The people who build our pick-and-place cells keep asking for a compact pneumatic parallel gripper with a long stroke. It hangs on a small handling robot and loads parts of up to 1 kg into fixtures, held from outside or inside. Customers bolt on their own smooth steel fingers, about 100 g each and 20 mm tall. Plan on 3,000 a year.

We need 22 mm of total jaw travel, shared equally, in 0.1 s or less each way at 6 bar. At 6 bar each jaw should give at least 120 N opening and 150 N closing. For holding, use friction of 0.2 and a safety factor of 4. Supply is filtered air at 2.5 to 8 bar. At 8 bar a fingertip can see 250 N either way, and parts often sit off centre, so one jaw may take the whole push. If the air fails, a part held from outside has to stay held, with 25 N still on each jaw. It works indoors at up to 60 °C and should last 10 million cycles. Keep it within 85 × 40 × 115 mm and 600 g.

It has to fit what the cells already have. On the wide sides that's two M6 screws 38.5 mm apart. On one narrow side it's two M6, 22 mm apart, with a 4 mm pin 11.5 mm below each. The base sits on a 26 mm spigot, 2.5 mm high, with two M6 on one diagonal of a 36 × 22 mm rectangle and a 4 mm pin on the other. Fingers take two M5 screws 13.5 mm apart with a 4 mm key between them. Air fittings are M5. Position switches, both the 4 mm round and the size 8 T-slot type, must fit without brackets.

## Design

**What the jaws must deliver**

Holding 1 kg takes 9.81 × 4 / (2 × 0.2) = 98 N on each jaw, so the 120 N opening and 150 N closing figures govern. Three other cases shape the design: 250 N on a 20 mm finger, one jaw taking the whole piston force, and 25 N a jaw with no air. The last needs stored energy, so there is a closing spring. A spring strong enough to do all the closing would have to give 150 N a jaw, and the air would then fight it on every opening. So air drives both ways; the spring is the reserve and helps with closing.

**One piston, two jaws**

Two cross-cylinders coupled by racks and a pinion would each need about 250 mm² before losses for 150 N at 6 bar. Stacked, they fit the height, but they double the pistons and seals and add the gearing.

One central piston with a wedge is simpler. At 11 mm of jaw travel for 15 mm of piston, and friction of 0.1, the wedge turns the spring's 34 N after seal drag into 19 N a jaw when closed. Raising that to 25 N takes 11 N more spring, and opening then falls to about 116 N. A longer stroke would mend this but make the gripper taller.

I choose two bell-crank levers. Their shafts lie 16.5 mm either side of the piston's axis. Each has a forked arm on one shared roller in the rod and an upper arm of 13.4 mm, whose tip sits in the jaw. The tip swings 25° each side of upright, which gives 11.25 mm for 15.4 mm of piston: the 11 mm asked for, and the play. For each millimetre of piston the jaw moves 0.55 mm when closed, 0.81 at most and 0.66 when open. The levers therefore multiply force best where the spring is weakest. The fork's slot passes 2.5 mm below the shaft, so it rocks from 26° below level to 23° above and pushes the rod aside less.

**Bore and spring, settled together**

A 25 mm bore gives 295 N at 6 bar. Near 10 mm of stroke the spring takes 57 N and the seals about 10 N, leaving 228 N, or 228 / (2 × 0.81) = 141 N a jaw. With about a tenth lost in the pivots, some 126 N remain. A 20 mm bore gives only 188 N and fails.

Closing works on the ring round the 12 mm rod: 227 N of air plus 57 N of spring less 12 N of drag gives 168 N a jaw, or about 150 N after the pivots.

The spring is 1.8 mm stainless wire, 23.5 mm outside, with six active coils. It gives 42 N closed and 65 N open. With no air the worst place is 5 mm up: (49.5 − 8) / (2 × 0.74) = 28 N, or about 25 N after friction. More spring would eat the small opening margin. Wire shear runs from 445 to 689 MPa, an estimated fifth inside the fatigue limit. At 2.5 bar about 48 N are left to finish opening.

**Keeping a tall finger from jamming the jaw**

The fingertip is 36 mm above the jaw's tracks. On plain slides the tilting couple would act over about 18 mm of a 27.5 mm jaw, and at friction of 0.1 that costs 2 × 36/18.3 × 0.1 = 39% of the grip force. So each jaw runs on two rows of seven 3 mm balls. A row moves half as far as its jaw, so 21.3 mm of balls plus 5.6 mm of travel fits the 27.5 mm jaw without recirculation. Small plates close the ends.

The raceways are gothic arches touching at 45°, so every ball carries both ways. At 250 N the end balls take about 260 N each, an estimated 2,800 MPa against the 4,200 that ISO 14728 allows at rest in hardened bearing steel. Six balls a row would take 340 N and 3,100 MPa, which is enough here but not when one jaw takes the whole piston.

Guide and jaws are 440C stainless, milled and vacuum hardened to 58 HRC or more, because 420 is too soft for such pressures. The jaw tracks are ground. The guide's tracks are broached straight through before hardening, then polished, so the channel is open at both ends. Balls chosen by size take up what hardening moves. The guide is 75 mm long and overhangs the 52 mm body, so it supports the open jaws.

**A body that is also the cylinder**

At 3,000 a year an extruded 6063 profile pays: both kinds of switch slot come with it. The body is 33.6 mm thick, with 2.9 mm of wall between the bore and the round slots. The bore is cut straight into it and hard anodised, with no liner.

The piston and rod are one turned piece of 6061. It carries a double-acting seal and a ring magnet for the switches, and a U-cup seals the rod. The lower port opens into an undercut gallery, so the piston seal doesn't run over a drilled edge as it is fitted. Each air passage narrows to 1 mm as a fixed throttle.

A turned acetal cap is the rear stop and a rubber bumper on the piston's collar is the front stop, so the jaw plates take no blows. The cap is 25.8 mm in a 26 mm seat, which leaves room to swell at 60 °C.

**Levers under a one-sided load**

When one jaw alone meets the part at 8 bar, its lever takes all 333 N of the closing piston. The fork is only 2.8 mm thick, because two share a 6 mm slit. Strength has to come from depth: the lower prong, which closes the jaw, is 3.75 mm deep at its root and the upper one 2.95 mm. I estimate 560 MPa at the slot's root against a fatigue allowance of about 620. Opening near closed puts 393 − 42 − 10 = 341 N on the upper prong: scaled by depth squared, about 930 MPa, which is too much. It must be deepened before release, within the gap under the guide.

At 6,000 a year this shape suits metal injection moulding in 420, with only bore, fork and tip machined afterwards. The lever turns on a hard-chromed, ground 5 mm shaft pressed into the body.

**Building and servicing it**

The rod seal goes in first. Then the piston, with its seal, magnet, bumper, roller and spring, goes in from the base, followed by cap and circlip. A plug fills the rod's slit while it passes the rod seal. Each lever slides onto the roller from above and its shaft is pressed in.

The guide is built up separately with jaws and balls. It drops onto two dowels with the lever tips entering the jaws, and four M4 screws hold it. Those screws give access to the levers; the circlip gives access to the cap and its seal. Reaching the piston also means pressing out the shafts.

There are no wires inside. Valve, hoses and switches are outside, and the valve should rest on the closing port. For parts held from inside it must rest on the opening port, or a power cut drops them. The 4 mm switches slide in from the base, so they go in before a base plate does.

**Check against the brief**

- Travel of 22 mm, shared equally: not shown with tolerances; to be measured. Play in lever tip, fork and pivot takes about 0.1 + 0.07 + 0.04 = 0.21 mm from each jaw, so a plain 11 mm would fall short; 11.25 mm leaves 11.04. A piston stroke 0.06 mm short uses that up, so the tolerances must be summed first. The open forks pass only about 0.7 mm under the guide, even with its relief 2.8 mm deep, so that gap has to be checked with the bumper squeezed.
- Size: met, at 82.1 × 33.6 × 100.5 mm with the jaws open, before air fittings and valves. Those have 18 mm beyond the port face; their fit isn't shown.
- Mass under 600 g: about 520 g estimated, before air fittings and valves; to be weighed with them.
- 120 N opening: about 126 N at the worst place; to be tested.
- 150 N closing: about 150 N at the worst place, with no margin; to be tested. If either force falls short, the piston needs a longer stroke, with levers to match: the height has 14.5 mm to spare, while the 26 mm base seat, through which the piston goes in, leaves the bore hardly any room to grow.
- 1 kg with a factor of 4: 98 N needed, so it follows from those two tests.
- 0.1 s: 15.4 mm at an assumed 200 mm/s is 77 ms; flow through throttles and check valves has to be worked out, then tested. Fingers over 200 g need flow controls.
- 2.5 to 8 bar: full opening at 2.5 bar works on paper; to be tested. The 1 kg rating doesn't hold down there: gripping from inside takes 98 × 2 × 0.81 / 0.9 + 67 = 243 N of air, or about 5 bar. So the instructions call for a pressure switch in the supply, set from the opening test, that stops the robot lifting 1 kg parts below that; the buyer hasn't agreed to this yet.
- 250 N on a finger: inside the ball limit by estimate, at 2,800 of 4,200 MPa on 440C; to be tested.
- One jaw taking everything: at 8 bar near closed it sees up to 341 / 0.55 = 620 N, when opening. Ball pressure grows with the cube root of the load, so the end balls reach 2,800 × ∛(620 / 250) = 3,790 MPa, inside the 4,200 for hardened bearing steel. Six balls a row would reach about 4,180 and leave almost nothing in hand. Met on paper for seven balls and 440C, but not for the upper prong; to be tested at 8 bar once that is deepened.
- 25 N without air: about 25 N, with nothing for the spring's tolerance; to be tested. A longer piston stroke would raise it; a stronger spring alone would cost opening force. On smooth steel that holds 10 N, the bare weight of 1 kg, with nothing left for movement. Rubber-faced fingers are advisable; whether customers will fit them has to be asked. With the spring alone, a part held from inside drops. So a piloted check valve with a hand vent is to come in the box for each M5 port, piloted from the other port's hose; it isn't in the parts list yet. The two trap the air and keep the grip both ways; leakage and lost speed are to be tested. The instructions warn that the jaws can still push with the supply off, and that the part must be supported and both valves vented before anyone reaches in. Venting doesn't slacken the spring, which still closes open jaws with up to (65 − 8) / (2 × 0.66) = 43 N each, so the instructions also call for the jaws to be shut or blocked apart before fingers go near them.
- 60 °C: the cap has room; seals and grease to be tested.
- 10 million cycles: missed on paper by the upper prong as drawn; to be tested after that change. Weak spots are the fork roots, the unwiped tracks and the levers' 420, which is softer than the roller it runs on. The first batch of guides should be measured after hardening.
- Mounting, finger, air and switch interfaces: met for fit, but a plate on the narrow side must end below the guide, which overhangs it by 11.5 mm; the buyer must confirm that the cells' plates do. Switching is to be tested with the chosen switches.

design.py (build123d, millimetres) builds the pieces and their assembly, and ends with product, the parts list, where each made piece names the folder of its shop programs. Its other words: bodies: what moves as one, the first standing still; joins: how the copies of a body hold; joints: a tree, each at 0 in the pose drawn; stops: copies that meet at the end of a range; loops: pins that close a linkage; couples: gears, screws, belts and cables; springs: their two ends; order: each copy with the way it comes from, and how far; show: about six seconds of the product at work; stands: false if it is held, hung or bolted down; mounted: what a wall, door or bench holds; along: threaded on before the wire is fixed; planet: wheels on a carrier; part_of: the larger machine; yearly: how many are made in a year; spec: the ratings, loads, sizes and flows of such a product; turn: leaves its place by turning; drives: what moves each axis; tools: tool points with their payload.

FILE: design.py
"""Pneumatic parallel gripper: 25 mm bore, 22 mm stroke, opened and closed by air, with a spring that keeps the grip if the air fails."""
import math
from collections import namedtuple

from build123d import *


# A drilled hole: finished (or thread) diameter, its depth, the drill, the drill's full depth, the countersink, the pitch
Drilling = namedtuple("Drilling", "d depth drill drill_depth mouth pitch", defaults=[0])
DRILL_POINT = 118
EDGE, EDGE_BREAK, ROOT_R = 0.3, 0.2, 0.5  # chamfers, and the radius at the foot of walls in hardened steel

# Body: an extruded profile
BODY_W, BODY_T, BODY_H, BODY_R = 52, 33.6, 77, 2
CHANNEL_W, CHANNEL_DEPTH, CHANNEL_R = 9.6, 3.2, 1  # down each narrow face
T_NECK, T_NECK_DEPTH, T_SLOT_W, T_SLOT_DEPTH = 5.2, 5.4, 6.5, 8.2  # T-slot for size 8 proximity switches
C_SLOT_PITCH, C_SLOT_MOUTH, C_SLOT_D, C_SLOT_DEPTH = 21.6, 3.2, 4.2, 3  # C-slot for 4 mm round proximity switches
PROFILE_R = 0.3
FACE_HOLE_PITCH, FACE_HOLE_Z = 38.5, 55.5
FACE_HOLE = Drilling(6, BODY_T / 2, 5, BODY_T / 2, 6.6, 1)  # M6, tapped from both wide faces
SIDE_HOLE_PITCH, SIDE_HOLE_Z, SIDE_PIN_Z = 22, 42, 30.5
SIDE_HOLE = Drilling(6, 9, 5, 11, 6.6, 1)  # M6
PIN_HOLE = Drilling(4.02, 4, 3.8, 4.8, 4.4)  # 4 H9 (4 to 4.03) for a locating pin, kept free of the anodising
BASE_HOLE_X, BASE_HOLE_Y = 18, 11
BASE_HOLE = Drilling(6, 12, 5, 14.5, 6.6, 1)  # M6
PORT_Y, OPEN_PORT_Z, CLOSE_PORT_Z = 9.5, 11.5, 45  # air under the piston opens the jaws, air above it closes them
PORTS = ((PORT_Y, OPEN_PORT_Z), (-PORT_Y, CLOSE_PORT_Z))
PORT = Drilling(5, 6.5, 4.2, 8, 5.4, 0.8)  # M5 air port
PASSAGE_D = 2
THROTTLE_D, THROTTLE_START, THROTTLE_END = 1, 13.5, 19  # each passage ends in a fixed throttle, so that the jaws don't slam

# Cylinder
BORE, BORE_TOP = 25, 49.5
ANODISE = 0.025  # thickness of the hard anodising; half of it grows outward, so a diameter changes by one thickness
RECESS_D, RECESS_DEPTH, RECESS_TOP = 26 + 2 * ANODISE, 3, 8.6  # centring recess, 26 H9 (26 to 26.052) once anodised; it goes on as the cap's seat
LEAD_ANGLE, LEAD = 30, 0.5  # lead-in for the seals
GALLERY_D, GALLERY_W = 26.6, 1.5  # the lower port opens into this undercut, so that the piston's seal never meets its edge
SEAT_D, WALL_Z = 24, 50.5  # spring seat under the upper wall
ROD_HOLE = 12.03  # for a rod that is 12 f9 once anodised
ROD_GROOVE_D, ROD_GROOVE_W, ROD_GROOVE_Z = 16, 2.2, 51.5  # for a pneumatic rod seal 12 x 16 x 2; the rod's slit stays above it
ROD_SEAL_BORE, ROD_SEAL_H, ROD_SEAL_BACK, ROD_SEAL_HEEL_GAP = 12, 2, 0.8, 0.1
ROD_SEAL_LIP_T, ROD_SEAL_LIP_Z = 0.4, 0.4
SEAL_PRESS = 0.2  # each lip or bead of the rod's and the piston's seal stands out so far before it is fitted
POCKET_W, POCKET_FLOOR, POCKET_R = 6, 55.5, 40  # lever pocket with an arched floor
CIRCLIP_T, CIRCLIP_LUG, CIRCLIP_B, CIRCLIP_HOLE, CIRCLIP_GAP = 1.2, 4.7, 2.8, 2, 5.3  # DIN 472 26 x 1.2
CIRCLIP_GROOVE_D, CIRCLIP_GROOVE_W = 27.2, 1.3  # DIN 472
GROOVE_LEAD_D = 26.8  # the groove's unloaded edge is eased, so that it doesn't cut the cap's seal

# Cap
CAP_D, CAP_H, CAP_PAD_D, CAP_PAD_H = 25.8, 4.8, 12, 1  # with room to swell at 60 C
CAP_GROOVE_D, CAP_GROOVE_W, CAP_GROOVE_Z = 23.6, 2, 1.3
CAP_Z = RECESS_DEPTH + CIRCLIP_T

# Piston with rod; heights from its underside, but the needle roller's from the body's base
PISTON_Z = CAP_Z + CAP_H + CAP_PAD_H
PISTON_STROKE = 15.4
PISTON_D, PISTON_H, ROD_D = BORE - 0.1, 7.5, ROD_HOLE - 0.1  # the anodising takes 0.05 of each play
SKIRT_D = 23  # under the magnet; the air passes round it
MAGNET_D, MAGNET_BORE, MAGNET_H, MAGNET_SLIT = 24, 16, 2, 0.5
MAGNET_GROOVE_W, MAGNET_GROOVE_Z = 2.15, 0.9
SEAL_GROOVE_D, SEAL_GROOVE_W, SEAL_GROOVE_Z = 19, 2.5, 4  # for a double-acting pneumatic piston seal 25 x 19 x 2.1
SEAL_H, SEAL_WAIST = 2.1, 0.9
BUMPER_D, BUMPER_BORE, BUMPER_H = 18, 11, 2
COLLAR_D = 19  # centres the spring and carries the bumper
COLLAR_TOP = WALL_Z - PISTON_STROKE - BUMPER_H - PISTON_Z
NEEDLE_D, NEEDLE_L, NEEDLE_HOLE, NEEDLE_Z = 3, 11.8, 2.97, 59.5  # needle roller DIN 5402, pressed in
FORK_W, FORK_DEPTH, ROD_NOSE, ROD_LEAD = 6, 9.2, 3.5, 1  # the rod's slit end
ROD_L = NEEDLE_Z + ROD_NOSE - PISTON_Z
CAP_SEAL = (23, 1.5)  # O-ring, bore x cord
SPRING_WIRE, SPRING_D, SPRING_COILS, SPRING_FREE = 1.8, 23.5, 6, 61  # 1.5 N/mm in stainless wire, with ground ends: 42 N closed and 65 N open
SPRING_Z = PISTON_Z + PISTON_H
SPRING_L = WALL_Z - SPRING_Z

# Levers
JAW_STROKE = 11.25  # 11, and the play in lever tip, fork and pivot
SHAFT_X, SHAFT_Z, SHAFT_D, SHAFT_L = 16.5, 70.5, 5, 31
SHAFT_CHROME = 0.01
SHAFT_HOLE, LEVER_BORE, SHAFT_LEAD = 4.98, 5.05, 0.8  # chromed, it is 0.04 tight in the body and has 0.03 of play in the lever
FORK_OFFSET = 2.5  # the fork's slot passes below the shaft, so that it rocks almost evenly about level and pushes the rod aside less
FORK_DROP, FORK_RISE = [abs(math.degrees(math.atan2(rise, SHAFT_X) + math.asin(FORK_OFFSET / math.hypot(rise, SHAFT_X))))
                        for rise in (NEEDLE_Z - SHAFT_Z, NEEDLE_Z + PISTON_STROKE - SHAFT_Z)]  # the slot's slope, jaws closed and open
SWING = FORK_DROP + FORK_RISE
TIP_ARM = JAW_STROKE / 2 / math.sin(math.radians(SWING / 2))  # the upper arm swings evenly about upright
TIP_ANGLE = 90 + SWING / 2 - FORK_DROP  # of the upper arm from +X, with the forked arm along -X
LEVER_T, HUB_R, HUB_REACH, GATE_X = 5.8, 4.5, 9, 4.3
FORK_ARM, FORK_ROOT, FORK_WAIST, FORK_ARM_T, FORK_SLOT = 21.2, 16.1, 8, 2.8, NEEDLE_D + 0.1
UPPER_PRONG, UPPER_PRONG_ROOT, LOWER_PRONG, LOWER_PRONG_ROOT = 2.7, 4.5, 4.3, 5.3  # their outer edges, from the slot's middle
TIP_D, TIP_T, NECK_W, LEVER_R, LEVER_DRAFT = 5.9, 4, 3.3, 0.6, 0.5
LEVER_STOCK, TIP_CUTTER, TIP_WRAP = 0.15, 3, 120  # the moulding is finished in bore and fork, and so far round its tip each way
TIP_CENTRE = Vector(TIP_ARM, 0).rotate(Axis.Z, TIP_ANGLE)
PARTING_Z = FORK_ARM_T - LEVER_T / 2  # the fork's inner face

# Guide
GUIDE_L, GUIDE_H, TRACK_W, TRACK_DEPTH = 75, 10.5, 13.2, 6
BALL_D, BALL_COUNT, BALL_PITCH = 3, 7, 3.05  # a row, between the end plates' lobes; chosen by size to leave no play
RACE_Y, RACE_Z = 6.3, 7.5  # the line of the balls' centres, from the guide's underside
# Every ball carries both ways. 250 N on a 20 mm finger puts 260 N and 2800 MPa on the end balls, and the whole piston on one jaw 3760 MPa; ISO 14728 allows 4200 MPa.
RACE_R, RACE_ANGLE = 0.52 * BALL_D, 45  # the flanks of a gothic arch, and where they touch the balls
WINDOW_L, WINDOW_W, WINDOW_R = 18.2, 6.4, 2.1  # for the levers
RELIEF_D, RELIEF_DEPTH = 18, 2.8  # room for the rod's end and the open forks, with the bumper squeezed
SCREW_PITCH_X, SCREW_PITCH_Y = 43.5, 25
SCREW_CLEARANCE, COUNTERBORE_D, COUNTERBORE_DEPTH = 4.5, 7.6, 3.3  # for low heads; 0.9 of steel stays beside the raceways
SCREW_D, SCREW_L, SCREW_HEAD_D, SCREW_HEAD_H = 4, 16, 7, 2.8  # DIN 6912 M4 x 16
SCREW_KEY, SCREW_KEY_DEPTH, SCREW_KEY_MOUTH, SCREW_PILOT_D, SCREW_PILOT_DEPTH = 3, 1.6, 3.6, 2, 3.3  # pilot hole and depths
SCREW_HOLE = Drilling(4, 10.5, 3.3, 12, 4.3, 0.7)
DOWEL_D, DOWEL_L, DOWEL_Y, DOWEL_LEAD = 3, 8, 12, 0.5  # ISO 8734
DOWEL_SEAT = Drilling(2.97, 4.5, 2.8, 5.2, 3.5)  # pressed into the body
DOWEL_HOLE = Drilling(3.07, 4, 2.8, 4.7, 3.6)  # a slip fit in the guide, reamed before hardening

# Jaws; heights from a jaw's underside
JAW_L, JAW_W, JAW_H, JAW_GAP, JAW_FLOAT = 27.5, 12, 18.5, 2.5, 0.5
JAW_X = (JAW_GAP + JAW_L) / 2
JAW_Z = BODY_H + GUIDE_H - TRACK_DEPTH + JAW_FLOAT
JAW_RACE_Z = BODY_H + RACE_Z - JAW_Z
KEY_W, KEY_DEPTH, FINGER_HOLE_PITCH = 4, 4, 13.5
FINGER_HOLE = Drilling(5, 8, 4.2, 9.5, 5.3, 0.8)  # M5
SOCKET_L, SOCKET_W, SOCKET_DEPTH, SOCKET_R = 6, 7.2, 6.5, 1.6  # takes the lever's tip
SOCKET_X = SHAFT_X - JAW_STROKE / 2 - JAW_X
PLATE_T, PLATE_H, PLATE_R, LOBE_R = 1, 7, 0.5, 1.2
PLATE_HOLE_PITCH, PLATE_HOLE_D, PLATE_SINK_D = 5.7, 3.8, 5.4
PLATE_SCREW_D, PLATE_SCREW_L, PLATE_SCREW_HEAD, PLATE_SCREW_HEAD_H = 2.5, 5, 4.7, 1.5  # ISO 7046 M2.5 x 5
PLATE_SCREW_Z = PLATE_T + PLATE_SCREW_HEAD_H - (PLATE_SINK_D - PLATE_SCREW_D) / 2  # its top, from the jaw's end
CROSS_SPAN, CROSS_W, CROSS_DEPTH = 2.7, 0.6, 1.4  # cross recess H1
PLATE_SCREW_HOLE = Drilling(2.5, 4.8, 2.05, 5.6, 3.6, 0.45)

SIDES = (1, -1)
ON_BASE = (Align.CENTER, Align.CENTER, Align.MIN)
UNDER_TOP = (Align.CENTER, Align.CENTER, Align.MAX)


def point_length(d):
    return d / 2 / math.tan(math.radians(DRILL_POINT / 2))


def lead_length(wide, narrow):
    return (wide - narrow) / 2 / math.tan(math.radians(LEAD_ANGLE))


def drilled(hole):
    """The room that a countersunk, drilled and tapped or reamed hole takes, down from z = 0."""
    with BuildPart(mode=Mode.PRIVATE) as room:
        Cylinder(hole.d / 2, hole.depth, align=UNDER_TOP)
        Cylinder(hole.drill / 2, hole.drill_depth, align=UNDER_TOP)
        Cone(hole.d / 2, hole.mouth / 2, (hole.mouth - hole.d) / 2, align=UNDER_TOP)
        with Locations((0, 0, -hole.drill_depth)):
            Cone(0, hole.drill / 2, point_length(hole.drill), align=UNDER_TOP)
    return room.part


def facing(normal, *points):
    """Places on a face whose outward normal is given."""
    return Locations(*[Plane(point, z_dir=normal).location for point in points])


def corners(face):
    """The vertices at which a face's outline has a kink."""
    def kinked(vertex):
        at = Vector(vertex)
        a, b = [edge % end for edge in face.edges() for end in (0, 1) if (edge @ end - at).length < 1e-5]
        return a.cross(b).length > 0.05
    return [vertex for vertex in face.outer_wire().vertices() if kinked(vertex)]


def body_profile():
    with BuildSketch(mode=Mode.PRIVATE) as profile:
        RectangleRounded(BODY_W, BODY_T, BODY_R)
        with GridLocations(BODY_W, 0, 2, 1):
            RectangleRounded(2 * CHANNEL_DEPTH, CHANNEL_W, CHANNEL_R, mode=Mode.SUBTRACT)
            Rectangle(2 * T_SLOT_DEPTH, T_NECK, mode=Mode.SUBTRACT)
        with GridLocations(BODY_W - T_NECK_DEPTH - T_SLOT_DEPTH, 0, 2, 1):
            Rectangle(T_SLOT_DEPTH - T_NECK_DEPTH, T_SLOT_W, mode=Mode.SUBTRACT)
        with GridLocations(C_SLOT_PITCH, BODY_T, 2, 2):
            Rectangle(C_SLOT_MOUTH, 2 * C_SLOT_DEPTH, mode=Mode.SUBTRACT)
        with GridLocations(C_SLOT_PITCH, BODY_T - 2 * C_SLOT_DEPTH, 2, 2):
            Circle(C_SLOT_D / 2, mode=Mode.SUBTRACT)
        fillet(corners(profile.face()), PROFILE_R)
    return profile.sketch


def make_body():
    with BuildPart() as body:
        extrude(body_profile(), amount=BODY_H)
        with BuildSketch(Plane.XZ):  # recess, cap seat, bore, spring seat and rod hole
            Polygon((0, 0), (RECESS_D / 2 + LEAD, 0), (RECESS_D / 2, LEAD), (RECESS_D / 2, RECESS_TOP),
                    (BORE / 2, RECESS_TOP + lead_length(RECESS_D, BORE)), (BORE / 2, BORE_TOP), (SEAT_D / 2, BORE_TOP), (SEAT_D / 2, WALL_Z),
                    (ROD_HOLE / 2 + EDGE, WALL_Z), (ROD_HOLE / 2, WALL_Z + EDGE), (ROD_HOLE / 2, BODY_H), (0, BODY_H), align=None)
        revolve(axis=Axis.Z, mode=Mode.SUBTRACT)
        with Locations((0, 0, RECESS_DEPTH)):
            Cylinder(CIRCLIP_GROOVE_D / 2, CIRCLIP_GROOVE_W, align=ON_BASE, mode=Mode.SUBTRACT)
        with Locations((0, 0, RECESS_DEPTH + CIRCLIP_GROOVE_W)):
            Cone(GROOVE_LEAD_D / 2, RECESS_D / 2, lead_length(GROOVE_LEAD_D, RECESS_D), align=ON_BASE, mode=Mode.SUBTRACT)
        with Locations((0, 0, ROD_GROOVE_Z)):  # groove for the rod's seal
            Cylinder(ROD_GROOVE_D / 2, ROD_GROOVE_W, align=ON_BASE, mode=Mode.SUBTRACT)
        with BuildSketch(Plane.XZ):  # the lower port's gallery
            low, high = OPEN_PORT_Z - GALLERY_W / 2, OPEN_PORT_Z + GALLERY_W / 2
            Polygon((BORE / 2, low - (GALLERY_D - BORE) / 2), (GALLERY_D / 2, low), (GALLERY_D / 2, high),
                    (BORE / 2, high + lead_length(GALLERY_D, BORE)), align=None)
        revolve(axis=Axis.Z, mode=Mode.SUBTRACT)
        with Locations((0, 0, POCKET_FLOOR + POCKET_R)):  # lever pocket
            Cylinder(POCKET_R, POCKET_W, rotation=(90, 0, 0), mode=Mode.SUBTRACT)

        with Locations((0, 0, BODY_H)):  # top: guide screws and dowels
            with GridLocations(SCREW_PITCH_X, SCREW_PITCH_Y, 2, 2):
                add(drilled(SCREW_HOLE), mode=Mode.SUBTRACT)
            with GridLocations(0, 2 * DOWEL_Y, 1, 2):
                add(drilled(DOWEL_SEAT), mode=Mode.SUBTRACT)

        for side in SIDES:  # wide faces: lever shafts and mounting threads
            with facing((0, side, 0), *[(s * SHAFT_X, side * BODY_T / 2, SHAFT_Z) for s in SIDES]):
                CounterSinkHole(SHAFT_HOLE / 2, SHAFT_HOLE / 2 + EDGE_BREAK, BODY_T / 2, 90)
            with facing((0, side, 0), *[(s * FACE_HOLE_PITCH / 2, side * BODY_T / 2, FACE_HOLE_Z) for s in SIDES]):
                CounterSinkHole(FACE_HOLE.d / 2, FACE_HOLE.mouth / 2, FACE_HOLE.depth, 90)

        for hole, z in ((SIDE_HOLE, SIDE_HOLE_Z), (PIN_HOLE, SIDE_PIN_Z)):  # left face: mounting threads and pin holes
            with facing((-1, 0, 0), *[(-BODY_W / 2, s * SIDE_HOLE_PITCH / 2, z) for s in SIDES]):
                add(drilled(hole), mode=Mode.SUBTRACT)

        with facing((1, 0, 0), *[(BODY_W / 2, y, z) for y, z in PORTS]):  # right face: both ports with their throttles
            add(drilled(PORT), mode=Mode.SUBTRACT)
            Cylinder(PASSAGE_D / 2, THROTTLE_START, align=UNDER_TOP, mode=Mode.SUBTRACT)
            with Locations((0, 0, -THROTTLE_START)):
                Cone(0, PASSAGE_D / 2, point_length(PASSAGE_D), align=UNDER_TOP, mode=Mode.SUBTRACT)
            Cylinder(THROTTLE_D / 2, THROTTLE_END, align=UNDER_TOP, mode=Mode.SUBTRACT)

        with facing((0, 0, -1), *[(s * BASE_HOLE_X, -s * BASE_HOLE_Y, 0) for s in SIDES]):  # base: threads and pin hole
            add(drilled(BASE_HOLE), mode=Mode.SUBTRACT)
        with facing((0, 0, -1), (BASE_HOLE_X, BASE_HOLE_Y, 0)):
            add(drilled(PIN_HOLE), mode=Mode.SUBTRACT)
    return body.part


def raceways(z, length, way):
    """The two ball tracks along X, with a lead-in at each end. Their roots point outward (way 1) or inward (way -1) from the balls' centres."""
    with BuildPart(mode=Mode.PRIVATE) as tracks:
        with BuildSketch(Plane.YZ):
            for side, mode in zip(SIDES, (Mode.ADD, Mode.INTERSECT)):  # each flank's centre lies beyond the ball's
                with Locations(Vector(RACE_Y, z) - Vector(way * (RACE_R - BALL_D / 2), 0).rotate(Axis.Z, side * RACE_ANGLE)):
                    Circle(RACE_R, mode=mode)
        extrude(amount=length / 2, both=True)
        for end in SIDES:
            with facing((end, 0, 0), (end * length / 2, RACE_Y, z)):
                Cone(BALL_D / 2 - EDGE, BALL_D / 2 + EDGE, 2 * EDGE, align=UNDER_TOP)
        mirror(about=Plane.XZ)
    return tracks.part


def make_guide():
    with BuildPart() as guide:
        Box(GUIDE_L, BODY_T, GUIDE_H, align=ON_BASE)
        chamfer(guide.edges().filter_by(Axis.Z), EDGE)
        chamfer(guide.edges().group_by(Axis.Z)[0] + guide.edges().group_by(Axis.Z)[-1], EDGE_BREAK)
        with BuildSketch(Plane.YZ):  # channel
            with Locations((0, GUIDE_H)):
                RectangleRounded(TRACK_W, 2 * TRACK_DEPTH, ROOT_R)
        extrude(amount=GUIDE_L / 2, both=True, mode=Mode.SUBTRACT)
        add(raceways(RACE_Z, GUIDE_L, 1), mode=Mode.SUBTRACT)
        with Locations((0, 0, GUIDE_H)), GridLocations(SCREW_PITCH_X, SCREW_PITCH_Y, 2, 2):
            Cylinder(COUNTERBORE_D / 2, COUNTERBORE_DEPTH, align=UNDER_TOP, mode=Mode.SUBTRACT)
        fillet(guide.edges(Select.LAST).group_by(Axis.Z)[0], ROOT_R)
        with GridLocations(SCREW_PITCH_X, SCREW_PITCH_Y, 2, 2):
            Hole(SCREW_CLEARANCE / 2)
        Cylinder(RELIEF_D / 2, RELIEF_DEPTH, align=ON_BASE, mode=Mode.SUBTRACT)
        fillet(guide.edges(Select.LAST).sort_by(Axis.Z)[-1], ROOT_R)
        with BuildSketch():  # lever windows
            with GridLocations(2 * SHAFT_X, 0, 2, 1):
                RectangleRounded(WINDOW_L, WINDOW_W, WINDOW_R)
        extrude(amount=GUIDE_H - TRACK_DEPTH, mode=Mode.SUBTRACT)
        with facing((0, 0, -1), *[(0, side * DOWEL_Y, 0) for side in SIDES]):
            add(drilled(DOWEL_HOLE), mode=Mode.SUBTRACT)
    return guide.part


def make_jaw():
    """The right jaw; the left one is the same piece turned round."""
    with BuildPart() as jaw:
        Box(JAW_L, JAW_W, JAW_H, align=ON_BASE)
        chamfer(jaw.edges().filter_by(Axis.Z), EDGE)
        chamfer(jaw.edges().group_by(Axis.Z)[-1], EDGE_BREAK)
        with Locations((0, 0, JAW_H)):  # the finger's key slot and threads
            Box(KEY_W, JAW_W, KEY_DEPTH, align=UNDER_TOP, mode=Mode.SUBTRACT)
            with GridLocations(FINGER_HOLE_PITCH, 0, 2, 1):
                add(drilled(FINGER_HOLE), mode=Mode.SUBTRACT)
        add(raceways(JAW_RACE_Z, JAW_L, -1), mode=Mode.SUBTRACT)
        with BuildSketch():  # socket for the lever's tip
            with Locations((SOCKET_X, 0)):
                RectangleRounded(SOCKET_L, SOCKET_W, SOCKET_R)
        extrude(amount=SOCKET_DEPTH, mode=Mode.SUBTRACT)
        fillet(jaw.edges(Select.LAST).group_by(Axis.Z)[-1], ROOT_R)
        chamfer(jaw.faces().sort_by(Axis.Z)[0].inner_wires()[0].edges(), EDGE)
        for end in SIDES:
            with facing((end, 0, 0), *[(end * JAW_L / 2, side * PLATE_HOLE_PITCH / 2, PLATE_H / 2) for side in SIDES]):
                add(drilled(PLATE_SCREW_HOLE), mode=Mode.SUBTRACT)
    return jaw.part


def plate_outline():
    with BuildSketch(mode=Mode.PRIVATE) as outline:
        Rectangle(JAW_W, PLATE_H)
        with Locations(*[(side * JAW_W / 2, JAW_RACE_Z - PLATE_H / 2) for side in SIDES]):
            Circle(LOBE_R)  # the lobes reach into the raceways and keep the rows in
        fillet(corners(outline.face()), PLATE_R)
    return outline.sketch


def make_end_plate():
    with BuildPart() as plate:
        extrude(plate_outline(), amount=PLATE_T)
        with Locations((0, 0, PLATE_T)), GridLocations(PLATE_HOLE_PITCH, 0, 2, 1):
            CounterSinkHole(PLATE_HOLE_D / 2, PLATE_SINK_D / 2, counter_sink_angle=90)
    return plate.part


def lever_blank():
    """A bell crank about Z, as moulded. The forked arm is half as thick, so that both levers lie on one needle roller."""
    tip = TIP_D + 2 * LEVER_STOCK
    neck = TIP_ARM - math.sqrt(tip**2 - NECK_W**2) / 2
    upper, lower = UPPER_PRONG_ROOT - FORK_OFFSET, -LOWER_PRONG_ROOT - FORK_OFFSET
    with BuildPart(mode=Mode.PRIVATE) as lever:
        with BuildSketch(Plane.XY.offset(PARTING_Z), mode=Mode.PRIVATE) as outline:
            Circle(HUB_R)
            Polygon((0, -HUB_R), (0, HUB_R), (-FORK_WAIST, upper), (-FORK_ROOT, upper), (-FORK_ARM, UPPER_PRONG - FORK_OFFSET),
                    (-FORK_ARM, -LOWER_PRONG - FORK_OFFSET), (-FORK_ROOT, lower), (-FORK_WAIST, -HUB_R),
                    align=None)  # the upper prong opens the jaw, the lower one closes it
            with Locations((-FORK_ARM, -FORK_OFFSET)):
                SlotCenterToCenter(2 * (FORK_ARM - FORK_ROOT), FORK_SLOT - 2 * LEVER_STOCK, mode=Mode.SUBTRACT)
            with Locations(Rot(Z=TIP_ANGLE)):
                lean = math.atan2(NECK_W / 2, neck) + math.acos(HUB_R / math.hypot(neck, NECK_W / 2))
                root = (HUB_R * math.cos(lean), HUB_R * math.sin(lean))  # the flanks are tangent to the hub
                Polygon((root[0], -root[1]), (neck, -NECK_W / 2), (neck, NECK_W / 2), root, align=None)
                with Locations((TIP_ARM, 0)):
                    Circle(tip / 2)
            with Locations((GATE_X, 0)):  # a flat for the gate
                Rectangle(HUB_R, 2 * HUB_R, align=(Align.MIN, Align.CENTER), mode=Mode.SUBTRACT)
            fillet(corners(outline.face()), LEVER_R)
        for height in (LEVER_T - FORK_ARM_T, -FORK_ARM_T):  # drafted both ways from the parting
            half = extrude(outline.sketch, amount=height, mode=Mode.PRIVATE).solid()
            parting = Plane((0, 0, PARTING_Z), z_dir=(0, 0, height))
            add(half.draft(half.faces().sort_by(Axis.Z)[1:-1], parting, LEVER_DRAFT))
        with BuildSketch(Plane.XZ):  # thinned fork
            with Locations((-HUB_REACH, PARTING_Z)):
                RectangleRounded(FORK_ARM, LEVER_T, LEVER_R, align=(Align.MAX, Align.MIN))
        extrude(amount=FORK_ROOT, both=True, mode=Mode.SUBTRACT)
        with BuildSketch(Plane.XZ.rotated((0, 0, TIP_ANGLE))):  # thinned tip
            with Locations(*[(HUB_REACH, side * (TIP_T + LEVER_T) / 2) for side in SIDES]):
                RectangleRounded(TIP_ARM, LEVER_T, LEVER_R, align=(Align.MIN, Align.CENTER))
        extrude(amount=HUB_R, both=True, mode=Mode.SUBTRACT)
        for side in SIDES:
            with facing((0, 0, side), (0, 0, side * LEVER_T / 2)):
                CounterSinkHole(LEVER_BORE / 2 - LEVER_STOCK, LEVER_BORE / 2 + EDGE, LEVER_T / 2, 90)
    return lever.part


def make_lever():
    with BuildPart() as lever:
        add(lever_blank())
        with BuildSketch():  # the faces that run: bore, fork and tip
            Circle(LEVER_BORE / 2)
            with Locations((-FORK_ARM, -FORK_OFFSET)):
                SlotCenterToCenter(2 * (FORK_ARM - FORK_ROOT), FORK_SLOT)
            with BuildLine(mode=Mode.PRIVATE) as path:
                CenterArc(TIP_CENTRE, (TIP_D + TIP_CUTTER) / 2, TIP_ANGLE - TIP_WRAP, 2 * TIP_WRAP)
            SlotArc(path.wire(), TIP_CUTTER)
        extrude(amount=LEVER_T / 2, both=True, mode=Mode.SUBTRACT)
    return lever.part


def make_lever_shaft():
    with BuildPart() as shaft:
        Cylinder(SHAFT_D / 2, SHAFT_L)
        chamfer(shaft.edges().filter_by(GeomType.CIRCLE), SHAFT_LEAD, EDGE, reference=shaft.faces().filter_by(GeomType.CYLINDER)[0])
    return shaft.part


def make_piston():
    nose = ROD_LEAD * math.tan(math.radians(LEAD_ANGLE))
    with BuildPart() as piston:
        with BuildSketch(Plane.XZ):
            Polygon((0, 0), (SKIRT_D / 2 - EDGE, 0), (SKIRT_D / 2, EDGE), (SKIRT_D / 2, MAGNET_GROOVE_Z),
                    (PISTON_D / 2, MAGNET_GROOVE_Z), (PISTON_D / 2, PISTON_H - EDGE),
                    (PISTON_D / 2 - EDGE, PISTON_H), (COLLAR_D / 2, PISTON_H), (COLLAR_D / 2, COLLAR_TOP - EDGE),
                    (COLLAR_D / 2 - EDGE, COLLAR_TOP), (ROD_D / 2, COLLAR_TOP), (ROD_D / 2, ROD_L - ROD_LEAD),
                    (ROD_D / 2 - nose, ROD_L), (0, ROD_L), align=None)
            for d, z, w in ((SEAL_GROOVE_D, SEAL_GROOVE_Z, SEAL_GROOVE_W), (MAGNET_BORE, MAGNET_GROOVE_Z, MAGNET_GROOVE_W),
                            (BUMPER_BORE, COLLAR_TOP, BUMPER_H)):
                with Locations((d / 2, z)):
                    Rectangle(BORE, w, align=Align.MIN, mode=Mode.SUBTRACT)
        revolve(axis=Axis.Z)
        with Locations((0, 0, ROD_L)):  # the fork that takes both levers
            Box(ROD_HOLE, FORK_W, FORK_DEPTH, align=UNDER_TOP, mode=Mode.SUBTRACT)
        with Locations((0, 0, NEEDLE_Z - PISTON_Z)):
            Cylinder(NEEDLE_HOLE / 2, ROD_HOLE, rotation=(90, 0, 0), mode=Mode.SUBTRACT)
    return piston.part


def make_cap():
    with BuildPart() as cap:
        with BuildSketch(Plane.XZ):
            Polygon((0, 0), (CAP_D / 2, 0), (CAP_D / 2, CAP_H - LEAD), (CAP_D / 2 - LEAD * math.tan(math.radians(LEAD_ANGLE)), CAP_H),
                    (CAP_PAD_D / 2, CAP_H), (CAP_PAD_D / 2, CAP_H + CAP_PAD_H - EDGE),
                    (CAP_PAD_D / 2 - EDGE, CAP_H + CAP_PAD_H), (0, CAP_H + CAP_PAD_H), align=None)  # the pad is the piston's rear stop
            with Locations((CAP_GROOVE_D / 2, CAP_GROOVE_Z)):
                Rectangle(BORE, CAP_GROOVE_W, align=Align.MIN, mode=Mode.SUBTRACT)
        revolve(axis=Axis.Z)
    return cap.part


def ring(outer, inner, height):
    with BuildPart(mode=Mode.PRIVATE) as tube:
        Cylinder(outer / 2, height, align=ON_BASE)
        Hole(inner / 2)
    return tube.part


def make_spring():
    return ring(SPRING_D, SPRING_D - 2 * SPRING_WIRE, SPRING_L)


def make_bumper():
    return ring(BUMPER_D, BUMPER_BORE, BUMPER_H)


def make_magnet():
    with BuildPart() as magnet:
        add(ring(MAGNET_D, MAGNET_BORE, MAGNET_H))
        Box(MAGNET_D, MAGNET_SLIT, MAGNET_H, align=(Align.MIN, Align.CENTER, Align.MIN), mode=Mode.SUBTRACT)  # it opens to pass the piston's land
    return magnet.part


def make_o_ring(bore, cord):
    with BuildPart() as seal:
        Torus((bore + cord) / 2, cord / 2)
    return seal.part


def make_piston_seal():
    """A ring about Z with a bead inside and outside and a soft waist between them; it seals both ways."""
    middle, section = (BORE + SEAL_GROOVE_D) / 4, (BORE - SEAL_GROOVE_D) / 2 + 2 * SEAL_PRESS
    with BuildPart() as seal:
        with BuildSketch(Plane.XZ):
            with Locations((middle, 0)):
                SlotOverall(section, SEAL_H)
                with GridLocations(0, SEAL_H, 1, 2):
                    Circle((SEAL_H - SEAL_WAIST) / 2, mode=Mode.SUBTRACT)
        revolve(axis=Axis.Z)
    return seal.part


def make_rod_seal():
    """A U-cup about Z, with its lips downward, towards the pressure."""
    inner, outer, back, lip = ROD_SEAL_BORE / 2, ROD_GROOVE_D / 2, ROD_SEAL_H - ROD_SEAL_BACK, ROD_SEAL_LIP_T
    with BuildPart() as seal:
        with BuildSketch(Plane.XZ):
            Polygon((inner + ROD_SEAL_HEEL_GAP, ROD_SEAL_H), (inner + ROD_SEAL_HEEL_GAP, back), (inner - SEAL_PRESS, ROD_SEAL_LIP_Z),
                    (inner, 0), (inner + lip, 0), (inner + 2 * lip, back), (outer - 2 * lip, back), (outer - lip, 0), (outer, 0),
                    (outer + SEAL_PRESS, ROD_SEAL_LIP_Z), (outer, back), (outer, ROD_SEAL_H), align=None)
        revolve(axis=Axis.Z)
    return seal.part


def make_circlip():
    outer = CIRCLIP_GROOVE_D / 2
    reach, across = outer - CIRCLIP_LUG + CIRCLIP_HOLE, CIRCLIP_GAP / 2 + CIRCLIP_HOLE
    turn = math.asin(across / reach)
    with BuildPart() as clip:
        with BuildSketch() as flat:
            Circle(outer + CIRCLIP_B)
            with Locations((0, -0.2 * CIRCLIP_B)):
                Circle(outer - 0.8 * CIRCLIP_B, mode=Mode.SUBTRACT)  # off centre: the ring thins towards its lugs
            with Locations(Rot(Z=math.degrees(turn))), Locations((-CIRCLIP_GAP / 4, -outer)):
                Rectangle(2 * CIRCLIP_HOLE + CIRCLIP_GAP / 2, 2 * CIRCLIP_LUG)
            mirror(about=Plane.YZ)
            Circle(outer, mode=Mode.INTERSECT)
            Rectangle(CIRCLIP_GAP, 2 * outer, align=(Align.CENTER, Align.MAX), mode=Mode.SUBTRACT)
            fillet(flat.vertices(), 0.2 * CIRCLIP_B)
            with Locations(*[(side * across, -reach * math.cos(turn)) for side in SIDES]):
                Circle(CIRCLIP_HOLE / 2, mode=Mode.SUBTRACT)  # for the pliers
        extrude(amount=CIRCLIP_T)
    return clip.part


def make_needle():
    with BuildPart() as needle:
        Cylinder(NEEDLE_D / 2, NEEDLE_L)
        Sphere(NEEDLE_L / 2, mode=Mode.INTERSECT)  # rounded ends
    return needle.part


def make_ball():
    with BuildPart() as ball:
        Sphere(BALL_D / 2)
    return ball.part


def make_dowel():
    with BuildPart() as dowel:
        with Locations((0, 0, DOWEL_LEAD)):
            Cylinder(DOWEL_D / 2, DOWEL_L - DOWEL_LEAD, align=ON_BASE)
        fillet(dowel.edges().sort_by(Axis.Z)[-1], 0.08 * DOWEL_D)
        Cone(DOWEL_D / 2 - DOWEL_LEAD * math.tan(math.radians(15)), DOWEL_D / 2, DOWEL_LEAD, align=ON_BASE)
    return dowel.part


def make_guide_screw():
    with BuildPart() as screw:
        Cylinder(SCREW_HEAD_D / 2, SCREW_HEAD_H, align=ON_BASE)
        Cylinder(SCREW_D / 2, SCREW_L, align=UNDER_TOP)
        chamfer(screw.edges().filter_by(GeomType.CIRCLE).sort_by(Axis.Z)[0], EDGE)
        fillet(screw.edges().filter_by(GeomType.CIRCLE).group_by(SortBy.RADIUS)[-1], EDGE)
        with BuildSketch(Plane.XY.offset(SCREW_HEAD_H)):
            RegularPolygon(SCREW_KEY / 2, 6, major_radius=False)
        extrude(amount=-SCREW_KEY_DEPTH, mode=Mode.SUBTRACT)
        with Locations((0, 0, SCREW_HEAD_H)):
            Cone(0, SCREW_KEY_MOUTH / 2, SCREW_KEY_MOUTH / 2, align=UNDER_TOP, mode=Mode.SUBTRACT)
            Cylinder(SCREW_PILOT_D / 2, SCREW_PILOT_DEPTH, align=UNDER_TOP, mode=Mode.SUBTRACT)
    return screw.part


def make_plate_screw():
    rim = PLATE_SCREW_HEAD_H - (PLATE_SCREW_HEAD - PLATE_SCREW_D) / 2
    with BuildPart() as screw:
        with BuildSketch(Plane.XZ):
            Polygon((0, 0), (0, -PLATE_SCREW_L), (PLATE_SCREW_D / 2 - EDGE, -PLATE_SCREW_L), (PLATE_SCREW_D / 2, EDGE - PLATE_SCREW_L),
                    (PLATE_SCREW_D / 2, -PLATE_SCREW_HEAD_H), (PLATE_SCREW_HEAD / 2, -rim), (PLATE_SCREW_HEAD / 2, 0), align=None)
        revolve(axis=Axis.Z)
        with BuildSketch(Plane.XZ, Plane.YZ):  # cross recess
            Polygon((-CROSS_SPAN / 2, 0), (-CROSS_W, -CROSS_DEPTH), (CROSS_W, -CROSS_DEPTH), (CROSS_SPAN / 2, 0), align=None)
        extrude(amount=CROSS_W / 2, both=True, mode=Mode.SUBTRACT)
        Cone(CROSS_W / 2, CROSS_SPAN / 4, CROSS_DEPTH, align=UNDER_TOP, mode=Mode.SUBTRACT)
    return screw.part

HALVES = (Rot(Z=0), Rot(Z=180))  # the right half, and the left one turned round
PLATE_PLACES = [half * Plane((JAW_X + end * JAW_L / 2, 0, JAW_Z + PLATE_H / 2), (0, end, 0), (end, 0, 0)).location
                for half in HALVES for end in (-1, 1)]  # inner, then outer
ROW_X = JAW_X + JAW_STROKE / 4  # jaws closed; a row falls behind its jaw by half the stroke
BALL_PLACES = [half * Location((ROW_X, 0, BODY_H + RACE_Z)) * place
               for half in HALVES for place in GridLocations(BALL_PITCH, 2 * RACE_Y, BALL_COUNT, 2)]  # in pairs, from the middle outward
TIP_X, TIP_Z = SHAFT_X - JAW_STROKE / 2, SHAFT_Z + TIP_ARM * math.cos(math.radians(SWING / 2))

if __name__ == "__main__":
    jaw, lever, shaft, plate = make_jaw(), make_lever(), make_lever_shaft(), make_end_plate()
    ball, dowel, guide_screw, plate_screw = make_ball(), make_dowel(), make_guide_screw(), make_plate_screw()
    pivot = Location((SHAFT_X, 0, SHAFT_Z), (90, 0, 0))
    assembly = Compound(children=[
        Location() * make_body(),  # Body-1
        Location((0, 0, BODY_H)) * make_guide(),  # Guide-1
        *[half * Location((JAW_X, 0, JAW_Z)) * jaw for half in HALVES],  # Jaw
        *[place * plate for place in PLATE_PLACES],  # End plate
        *[place * Location((side * PLATE_HOLE_PITCH / 2, 0, PLATE_SCREW_Z)) * plate_screw for place in PLATE_PLACES for side in SIDES],  # Plate screw
        *[place * ball for place in BALL_PLACES],  # Guide ball
        *[Location((0, 0, BODY_H + GUIDE_H - COUNTERBORE_DEPTH)) * place * guide_screw
          for place in GridLocations(SCREW_PITCH_X, SCREW_PITCH_Y, 2, 2)],  # Guide screw
        *[Location((0, side * DOWEL_Y, BODY_H - DOWEL_SEAT.depth)) * dowel for side in SIDES],  # Dowel
        *[half * pivot * Rot(Z=FORK_DROP) * lever for half in HALVES],  # Lever
        *[half * pivot * shaft for half in HALVES],  # Lever shaft
        Location((0, 0, PISTON_Z)) * make_piston(),  # Piston-1
        Location((0, 0, NEEDLE_Z), (90, 0, 0)) * make_needle(),  # Needle roller-1
        Location((0, 0, PISTON_Z + SEAL_GROOVE_Z + SEAL_GROOVE_W / 2)) * make_piston_seal(),  # Piston seal-1
        Location((0, 0, ROD_GROOVE_Z + ROD_GROOVE_W - ROD_SEAL_H)) * make_rod_seal(),  # Rod seal-1
        Location((0, 0, PISTON_Z + MAGNET_GROOVE_Z)) * make_magnet(),  # Magnet-1
        Location((0, 0, PISTON_Z + COLLAR_TOP)) * make_bumper(),  # Bumper-1
        Location((0, 0, SPRING_Z)) * make_spring(),  # Spring-1
        Location((0, 0, CAP_Z)) * make_cap(),  # Cap-1
        Location((0, 0, CAP_Z + CAP_GROOVE_Z + CAP_GROOVE_W / 2)) * make_o_ring(*CAP_SEAL),  # Cap seal-1
        Location((0, 0, RECESS_DEPTH)) * make_circlip(),  # Circlip-1
    ])


def copies(name, first, last):
    return [f"{name}-{n}" for n in range(first, last + 1)]


def balls(n):
    return copies("Guide ball", 2 * BALL_COUNT * (n - 1) + 1, 2 * BALL_COUNT * n)


def jaw_steps(n, way):
    """Jaw n gets its inner plate and slides into the guide from that end; two tubes feed its greased balls, and the outer plate shuts them in."""
    out, back = [way, 0, 0], [-way, 0, 0]
    return [
        {"group": f"jaw {n}", "steps": [
            {"put": [f"Jaw-{n}"]},
            {"put": [f"End plate-{2 * n - 1}"], "from": back, "travel": 10},
            {"put": copies("Plate screw", 4 * n - 3, 4 * n - 2), "from": back, "travel": 10}]},
        {"put": [f"@jaw {n}"], "from": out, "travel": 42},
        *[{"put": balls(n)[k:k + 2], "from": out, "travel": 35} for k in range(0, 2 * BALL_COUNT, 2)],
        {"put": [f"End plate-{2 * n}"], "from": out, "travel": 15},
        {"put": copies("Plate screw", 4 * n - 1, 4 * n), "from": out, "travel": 20}]


UP, DOWN = [0, 0, 1], [0, 0, -1]
HANDS = (("right", 1, 1), ("left", 2, -1))  # name, copy number, the way along X in which that jaw opens
BALL_SPIN = math.degrees(1 / BALL_D)
BALLS = [(ball, hand, n, way) for hand, n, way in HANDS for ball in balls(n)]
GRIP_Z = JAW_Z + JAW_H + 20  # where a usual finger meets the work
FORK_WAY = (math.cos(math.radians(FORK_DROP)), math.sin(math.radians(FORK_DROP)))

product = {
    "name": "Pneumatic parallel gripper, 25 mm bore, long stroke, double-acting with a closing spring",
    "yearly": 3000,
    "pieces": {
        "Body": {"folder": "body", "material": "aluminium 6063-T6", "finish": "anodised aluminium"},
        "Guide": {"folder": "guide", "material": "stainless steel 440C", "finish": "stainless steel"},
        "Jaw": {"folder": "jaw", "material": "stainless steel 440C", "finish": "stainless steel"},
        "End plate": {"folder": "end_plate", "material": "stainless steel 304", "finish": "stainless steel"},
        "Lever": {"folder": "lever", "material": "stainless steel 420", "finish": "stainless steel"},
        "Lever shaft": {"folder": "lever_shaft", "material": "stainless steel 420", "finish": "hard chrome"},
        "Piston": {"folder": "piston", "material": "aluminium 6061-T6", "finish": "hard anodised aluminium"},
        "Cap": {"folder": "cap", "material": "acetal (POM)", "finish": "black plastic"},
        "Spring": {"folder": "spring", "material": "stainless steel 304", "finish": "stainless steel"},
        "Bumper": {"folder": "bumper", "material": "rubber", "finish": "#d8a030 plastic"},
        "Magnet": {"bought": "split flexible ring magnet 24 x 16 x 2, rubber-bonded ferrite, axially magnetised", "material": "rubber NBR",
                   "finish": "#3a2e28 plastic", "grams": 1.8},  # the rubber is only the ferrite's binder
        "Piston seal": {"bought": "pneumatic piston seal 25 x 19 x 2.1, double-acting, low friction, 12 bar", "material": "rubber NBR",
                        "finish": "black rubber", "grams": 0.4},
        "Rod seal": {"bought": "pneumatic rod lip seal 12 x 16 x 2, U-cup, low friction, 10 bar", "material": "rubber NBR",
                     "finish": "black rubber", "grams": 0.2},
        "Cap seal": {"bought": "ORING 23x1.5", "material": "rubber NBR"},
        "Circlip": {"bought": "bore circlip DIN 472 26 x 1.2, groove 27.2 x 1.3", "material": "spring steel",
                    "finish": "nickel steel", "grams": 1.6},
        "Needle roller": {"bought": "needle roller DIN 5402 3 x 11.8, rounded ends, hardened", "material": "bearing steel 100Cr6",
                          "finish": "ground steel", "grams": 0.65},
        "Guide ball": {"bought": "BALL 3", "material": "bearing steel 100Cr6", "finish": "ground steel"},  # grade 10, sorted in steps of 0.002
        "Dowel": {"bought": "hardened dowel pin 3 m6 x 8, steel, ISO 8734", "material": "hardened steel, 60 HRC",
                  "finish": "ground steel", "grams": 0.44},
        "Guide screw": {"bought": "low-head socket cap screw DIN 6912 M4 x 16, hexagon socket 3, stainless A2", "material": "stainless steel 304",
                        "finish": "stainless steel", "grams": 2,
                        "threads": [{"male": True, "d": SCREW_D, "pitch": SCREW_HOLE.pitch, "from": [0, 0, -3 * SCREW_HOLE.pitch], "to": [0, 0, -SCREW_L]}]},
        "Plate screw": {"bought": "countersunk screw ISO 7046 M2.5 x 5, cross recess H1, stainless A2", "material": "stainless steel 304",
                        "finish": "stainless steel", "grams": 0.24,
                        "threads": [{"male": True, "d": PLATE_SCREW_D, "pitch": PLATE_SCREW_HOLE.pitch,
                                     "from": [0, 0, -PLATE_SCREW_HEAD_H], "to": [0, 0, -PLATE_SCREW_L]}]},
    },
    "bodies": {
        "body": ["Body-1", "Guide-1"],
        "piston": ["Piston-1", "Needle roller-1", "Piston seal-1", "Magnet-1", "Bumper-1"],
        **{f"{hand} lever": [f"Lever-{n}"] for hand, n, way in HANDS},
        **{f"{hand} jaw": [f"Jaw-{n}", *copies("End plate", 2 * n - 1, 2 * n), *copies("Plate screw", 4 * n - 3, 4 * n)] for hand, n, way in HANDS},
        **{ball.lower(): [ball] for ball, *_ in BALLS},
    },
    # The twelve screws are also set in removable thread locker
    "joins": [
        *[[f"Lever shaft-{n}", "Body-1", "press"] for n in (1, 2)],
        *[[f"Dowel-{n}", "Body-1", "press"] for n in (1, 2)],
        ["Needle roller-1", "Piston-1", "press"],
        ["Circlip-1", "Body-1", "snap"],
        ["Magnet-1", "Piston-1", "snap"],
    ],
    "joints": [
        {"name": "piston", "type": "slide", "on": "body", "moves": "piston", "at": [0, 0, WALL_Z], "axis": UP, "range": [0, PISTON_STROKE]},
        *[{"name": f"{hand} lever", "type": "hinge", "on": "body", "moves": f"{hand} lever", "at": [way * SHAFT_X, 0, SHAFT_Z],
           "axis": [0, way, 0], "range": [0, SWING]} for hand, n, way in HANDS],
        *[{"name": f"{hand} jaw", "type": "slide", "on": "body", "moves": f"{hand} jaw", "at": [way * JAW_X, 0, BODY_H + RACE_Z],
           "axis": [way, 0, 0], "range": [0, JAW_STROKE]} for hand, n, way in HANDS],
        *[{"name": ball.lower(), "type": "turn-slide", "on": "body", "moves": ball.lower(), "at": list(place.position), "axis": [way, 0, 0],
           "about": [0, 0, way * math.copysign(1, place.position.Y)], "range": {"slide": [0, JAW_STROKE / 2], "turn": [0, JAW_STROKE * BALL_SPIN]}}
          for (ball, hand, n, way), place in zip(BALLS, BALL_PLACES)],
    ],
    "stops": [
        {"joint": "piston", "at": 0, "between": ["Piston-1", "Cap-1"]},
        {"joint": "piston", "at": PISTON_STROKE, "between": ["Bumper-1", "Body-1"]},
    ],
    "loops": [
        *[{"type": "slot", "between": [f"{hand} lever", "piston"], "at": [0, 0, NEEDLE_Z], "axis": [0, 1, 0],
           "along": [way * FORK_WAY[0], 0, FORK_WAY[1]]} for hand, n, way in HANDS],
        *[{"type": "slot", "between": [f"{hand} jaw", f"{hand} lever"], "at": [way * TIP_X, 0, TIP_Z], "axis": [0, 1, 0], "along": UP}
          for hand, n, way in HANDS],
    ],
    "couples": [{"follows": f"{ball.lower()}.{move}", "drive": f"{hand} jaw", "ratio": ratio, "friction": True, "planet": True, "between": [ball, race]}
                for ball, hand, n, way in BALLS for move, ratio, race in (("slide", 0.5, "Guide-1"), ("turn", BALL_SPIN, f"Jaw-{n}"))],
    "springs": [{"copy": "Spring-1", "from": ["piston", [0, 0, SPRING_Z]], "to": ["body", [0, 0, WALL_Z]]}],
    # Supply: filtered air, 2.5 to 8 bar, from the machine's 5/2 valve to the two M5 ports: the lower one opens the jaws, the upper one closes them.
    # The valve rests on the upper port, so a stop closes the jaws; if the air fails, a piloted check valve at each port traps it, and the spring keeps them shut. There are no wires inside.
    # The ratings hold both ways, after spring and seals: rated at 6 bar, peak at 8 bar.
    "drives": [{"joint": "piston", "by": ["Body-1", "Piston-1"], "rated": 210, "peak": 305, "speed": 200, "brake": False}],
    # Air holds 1 kg from outside or inside on plain steel fingers. Without air the spring keeps 25 N on each jaw, for a part held from outside.
    "tools": [{"on": "Jaw-1", "at": [JAW_X, 0, JAW_Z + JAW_H], "payload_kg": 1}],  # both jaws share it, on the user's fingers
    # Lithium-soap grease NLGI 2 goes on the bore, seals, rod, needle roller, forks, lever shafts, lever tips and raceways as they are fitted.
    "order": [
        {"put": ["Body-1"]},
        {"put": ["Rod seal-1"], "from": DOWN, "travel": 60},  # folded, it springs into its groove
        {"group": "piston", "steps": [
            {"put": ["Piston-1"]},
            {"put": ["Piston seal-1"], "from": UP, "travel": 50},
            {"put": ["Magnet-1"], "from": DOWN, "travel": 10},
            {"put": ["Bumper-1"], "from": UP, "travel": 35},
            {"put": ["Needle roller-1"], "from": [0, -1, 0], "travel": 15},
            {"put": ["Spring-1"], "from": UP, "travel": 45}]},
        {"put": ["@piston"], "from": DOWN, "travel": 70},  # a plastic fitting plug fills the rod's slit while it passes the rod seal
        {"group": "cap", "steps": [{"put": ["Cap-1"]}, {"put": ["Cap seal-1"], "from": UP, "travel": 10}]},
        {"put": ["@cap"], "from": DOWN, "travel": 15},
        {"put": ["Circlip-1"], "from": DOWN, "travel": 10},
        *[step for hand, n, way in HANDS for step in (
            {"put": [f"Lever-{n}"], "from": [way * FORK_WAY[0], 0, FORK_WAY[1]], "travel": 45},
            {"put": [f"Lever shaft-{n}"], "from": [0, -1, 0], "travel": 35})],
        {"put": copies("Dowel", 1, 2), "from": UP, "travel": 10},
        {"group": "guide", "steps": [{"put": ["Guide-1"]}, *jaw_steps(1, 1), *jaw_steps(2, -1)]},
        {"put": ["@guide"], "from": UP, "travel": 20},
        {"put": copies("Guide screw", 1, 4), "from": UP, "travel": 35},
    ],
    "show": [
        {"move": {"piston": PISTON_STROKE}, "seconds": 1.2},
        {"move": {"piston": PISTON_STROKE / 3}, "seconds": 1},
        {"move": {"piston": PISTON_STROKE}, "seconds": 0.8},
        {"move": {"piston": 0}, "seconds": 1},
        {"move": {"piston": PISTON_STROKE}, "seconds": 1},
        {"move": {"piston": 0}, "seconds": 1},
    ],
    "stands": False,
    "mounted": ["Body-1"],
    "part_of": "handling robot",
    "spec": {
        "size": [GUIDE_L, BODY_T, JAW_Z + JAW_H],
        "grams": 520,
        "mates": [["Body-1", "M5"], ["Body-1", "M6"], ["Jaw-1", "M5"], ["Jaw-2", "M5"]],
        # At 6 bar and after friction each jaw opens with 120 N or more over its whole stroke, and closes with 150 N or more.
        "work": [{"drive": "piston", "by": "fluid", "out": "right jaw", "travel": JAW_STROKE, "newtons": 120, "rated": 295}],
        "loads": [{"in": "Body-1", "bar": 8},
                  *[{"on": f"Jaw-{n}", "newtons": 250, "way": [side * way, 0, 0], "at": [way * JAW_X, 0, GRIP_Z]}
                    for side in SIDES for hand, n, way in HANDS]],  # gripping from outside and from inside, at 8 bar
        "flows": [{"of": "air", "bar": 8, "in": [BODY_W / 2 - 1, PORT_Y, OPEN_PORT_Z], "out": [-BORE / 3, 0, PISTON_Z - CAP_PAD_H / 2], "bore": THROTTLE_D},
                  {"of": "air", "bar": 8, "in": [BODY_W / 2 - 1, -PORT_Y, CLOSE_PORT_Z], "out": [ROD_D / 2 + 1, 0, CLOSE_PORT_Z], "bore": THROTTLE_D}],
    },
}
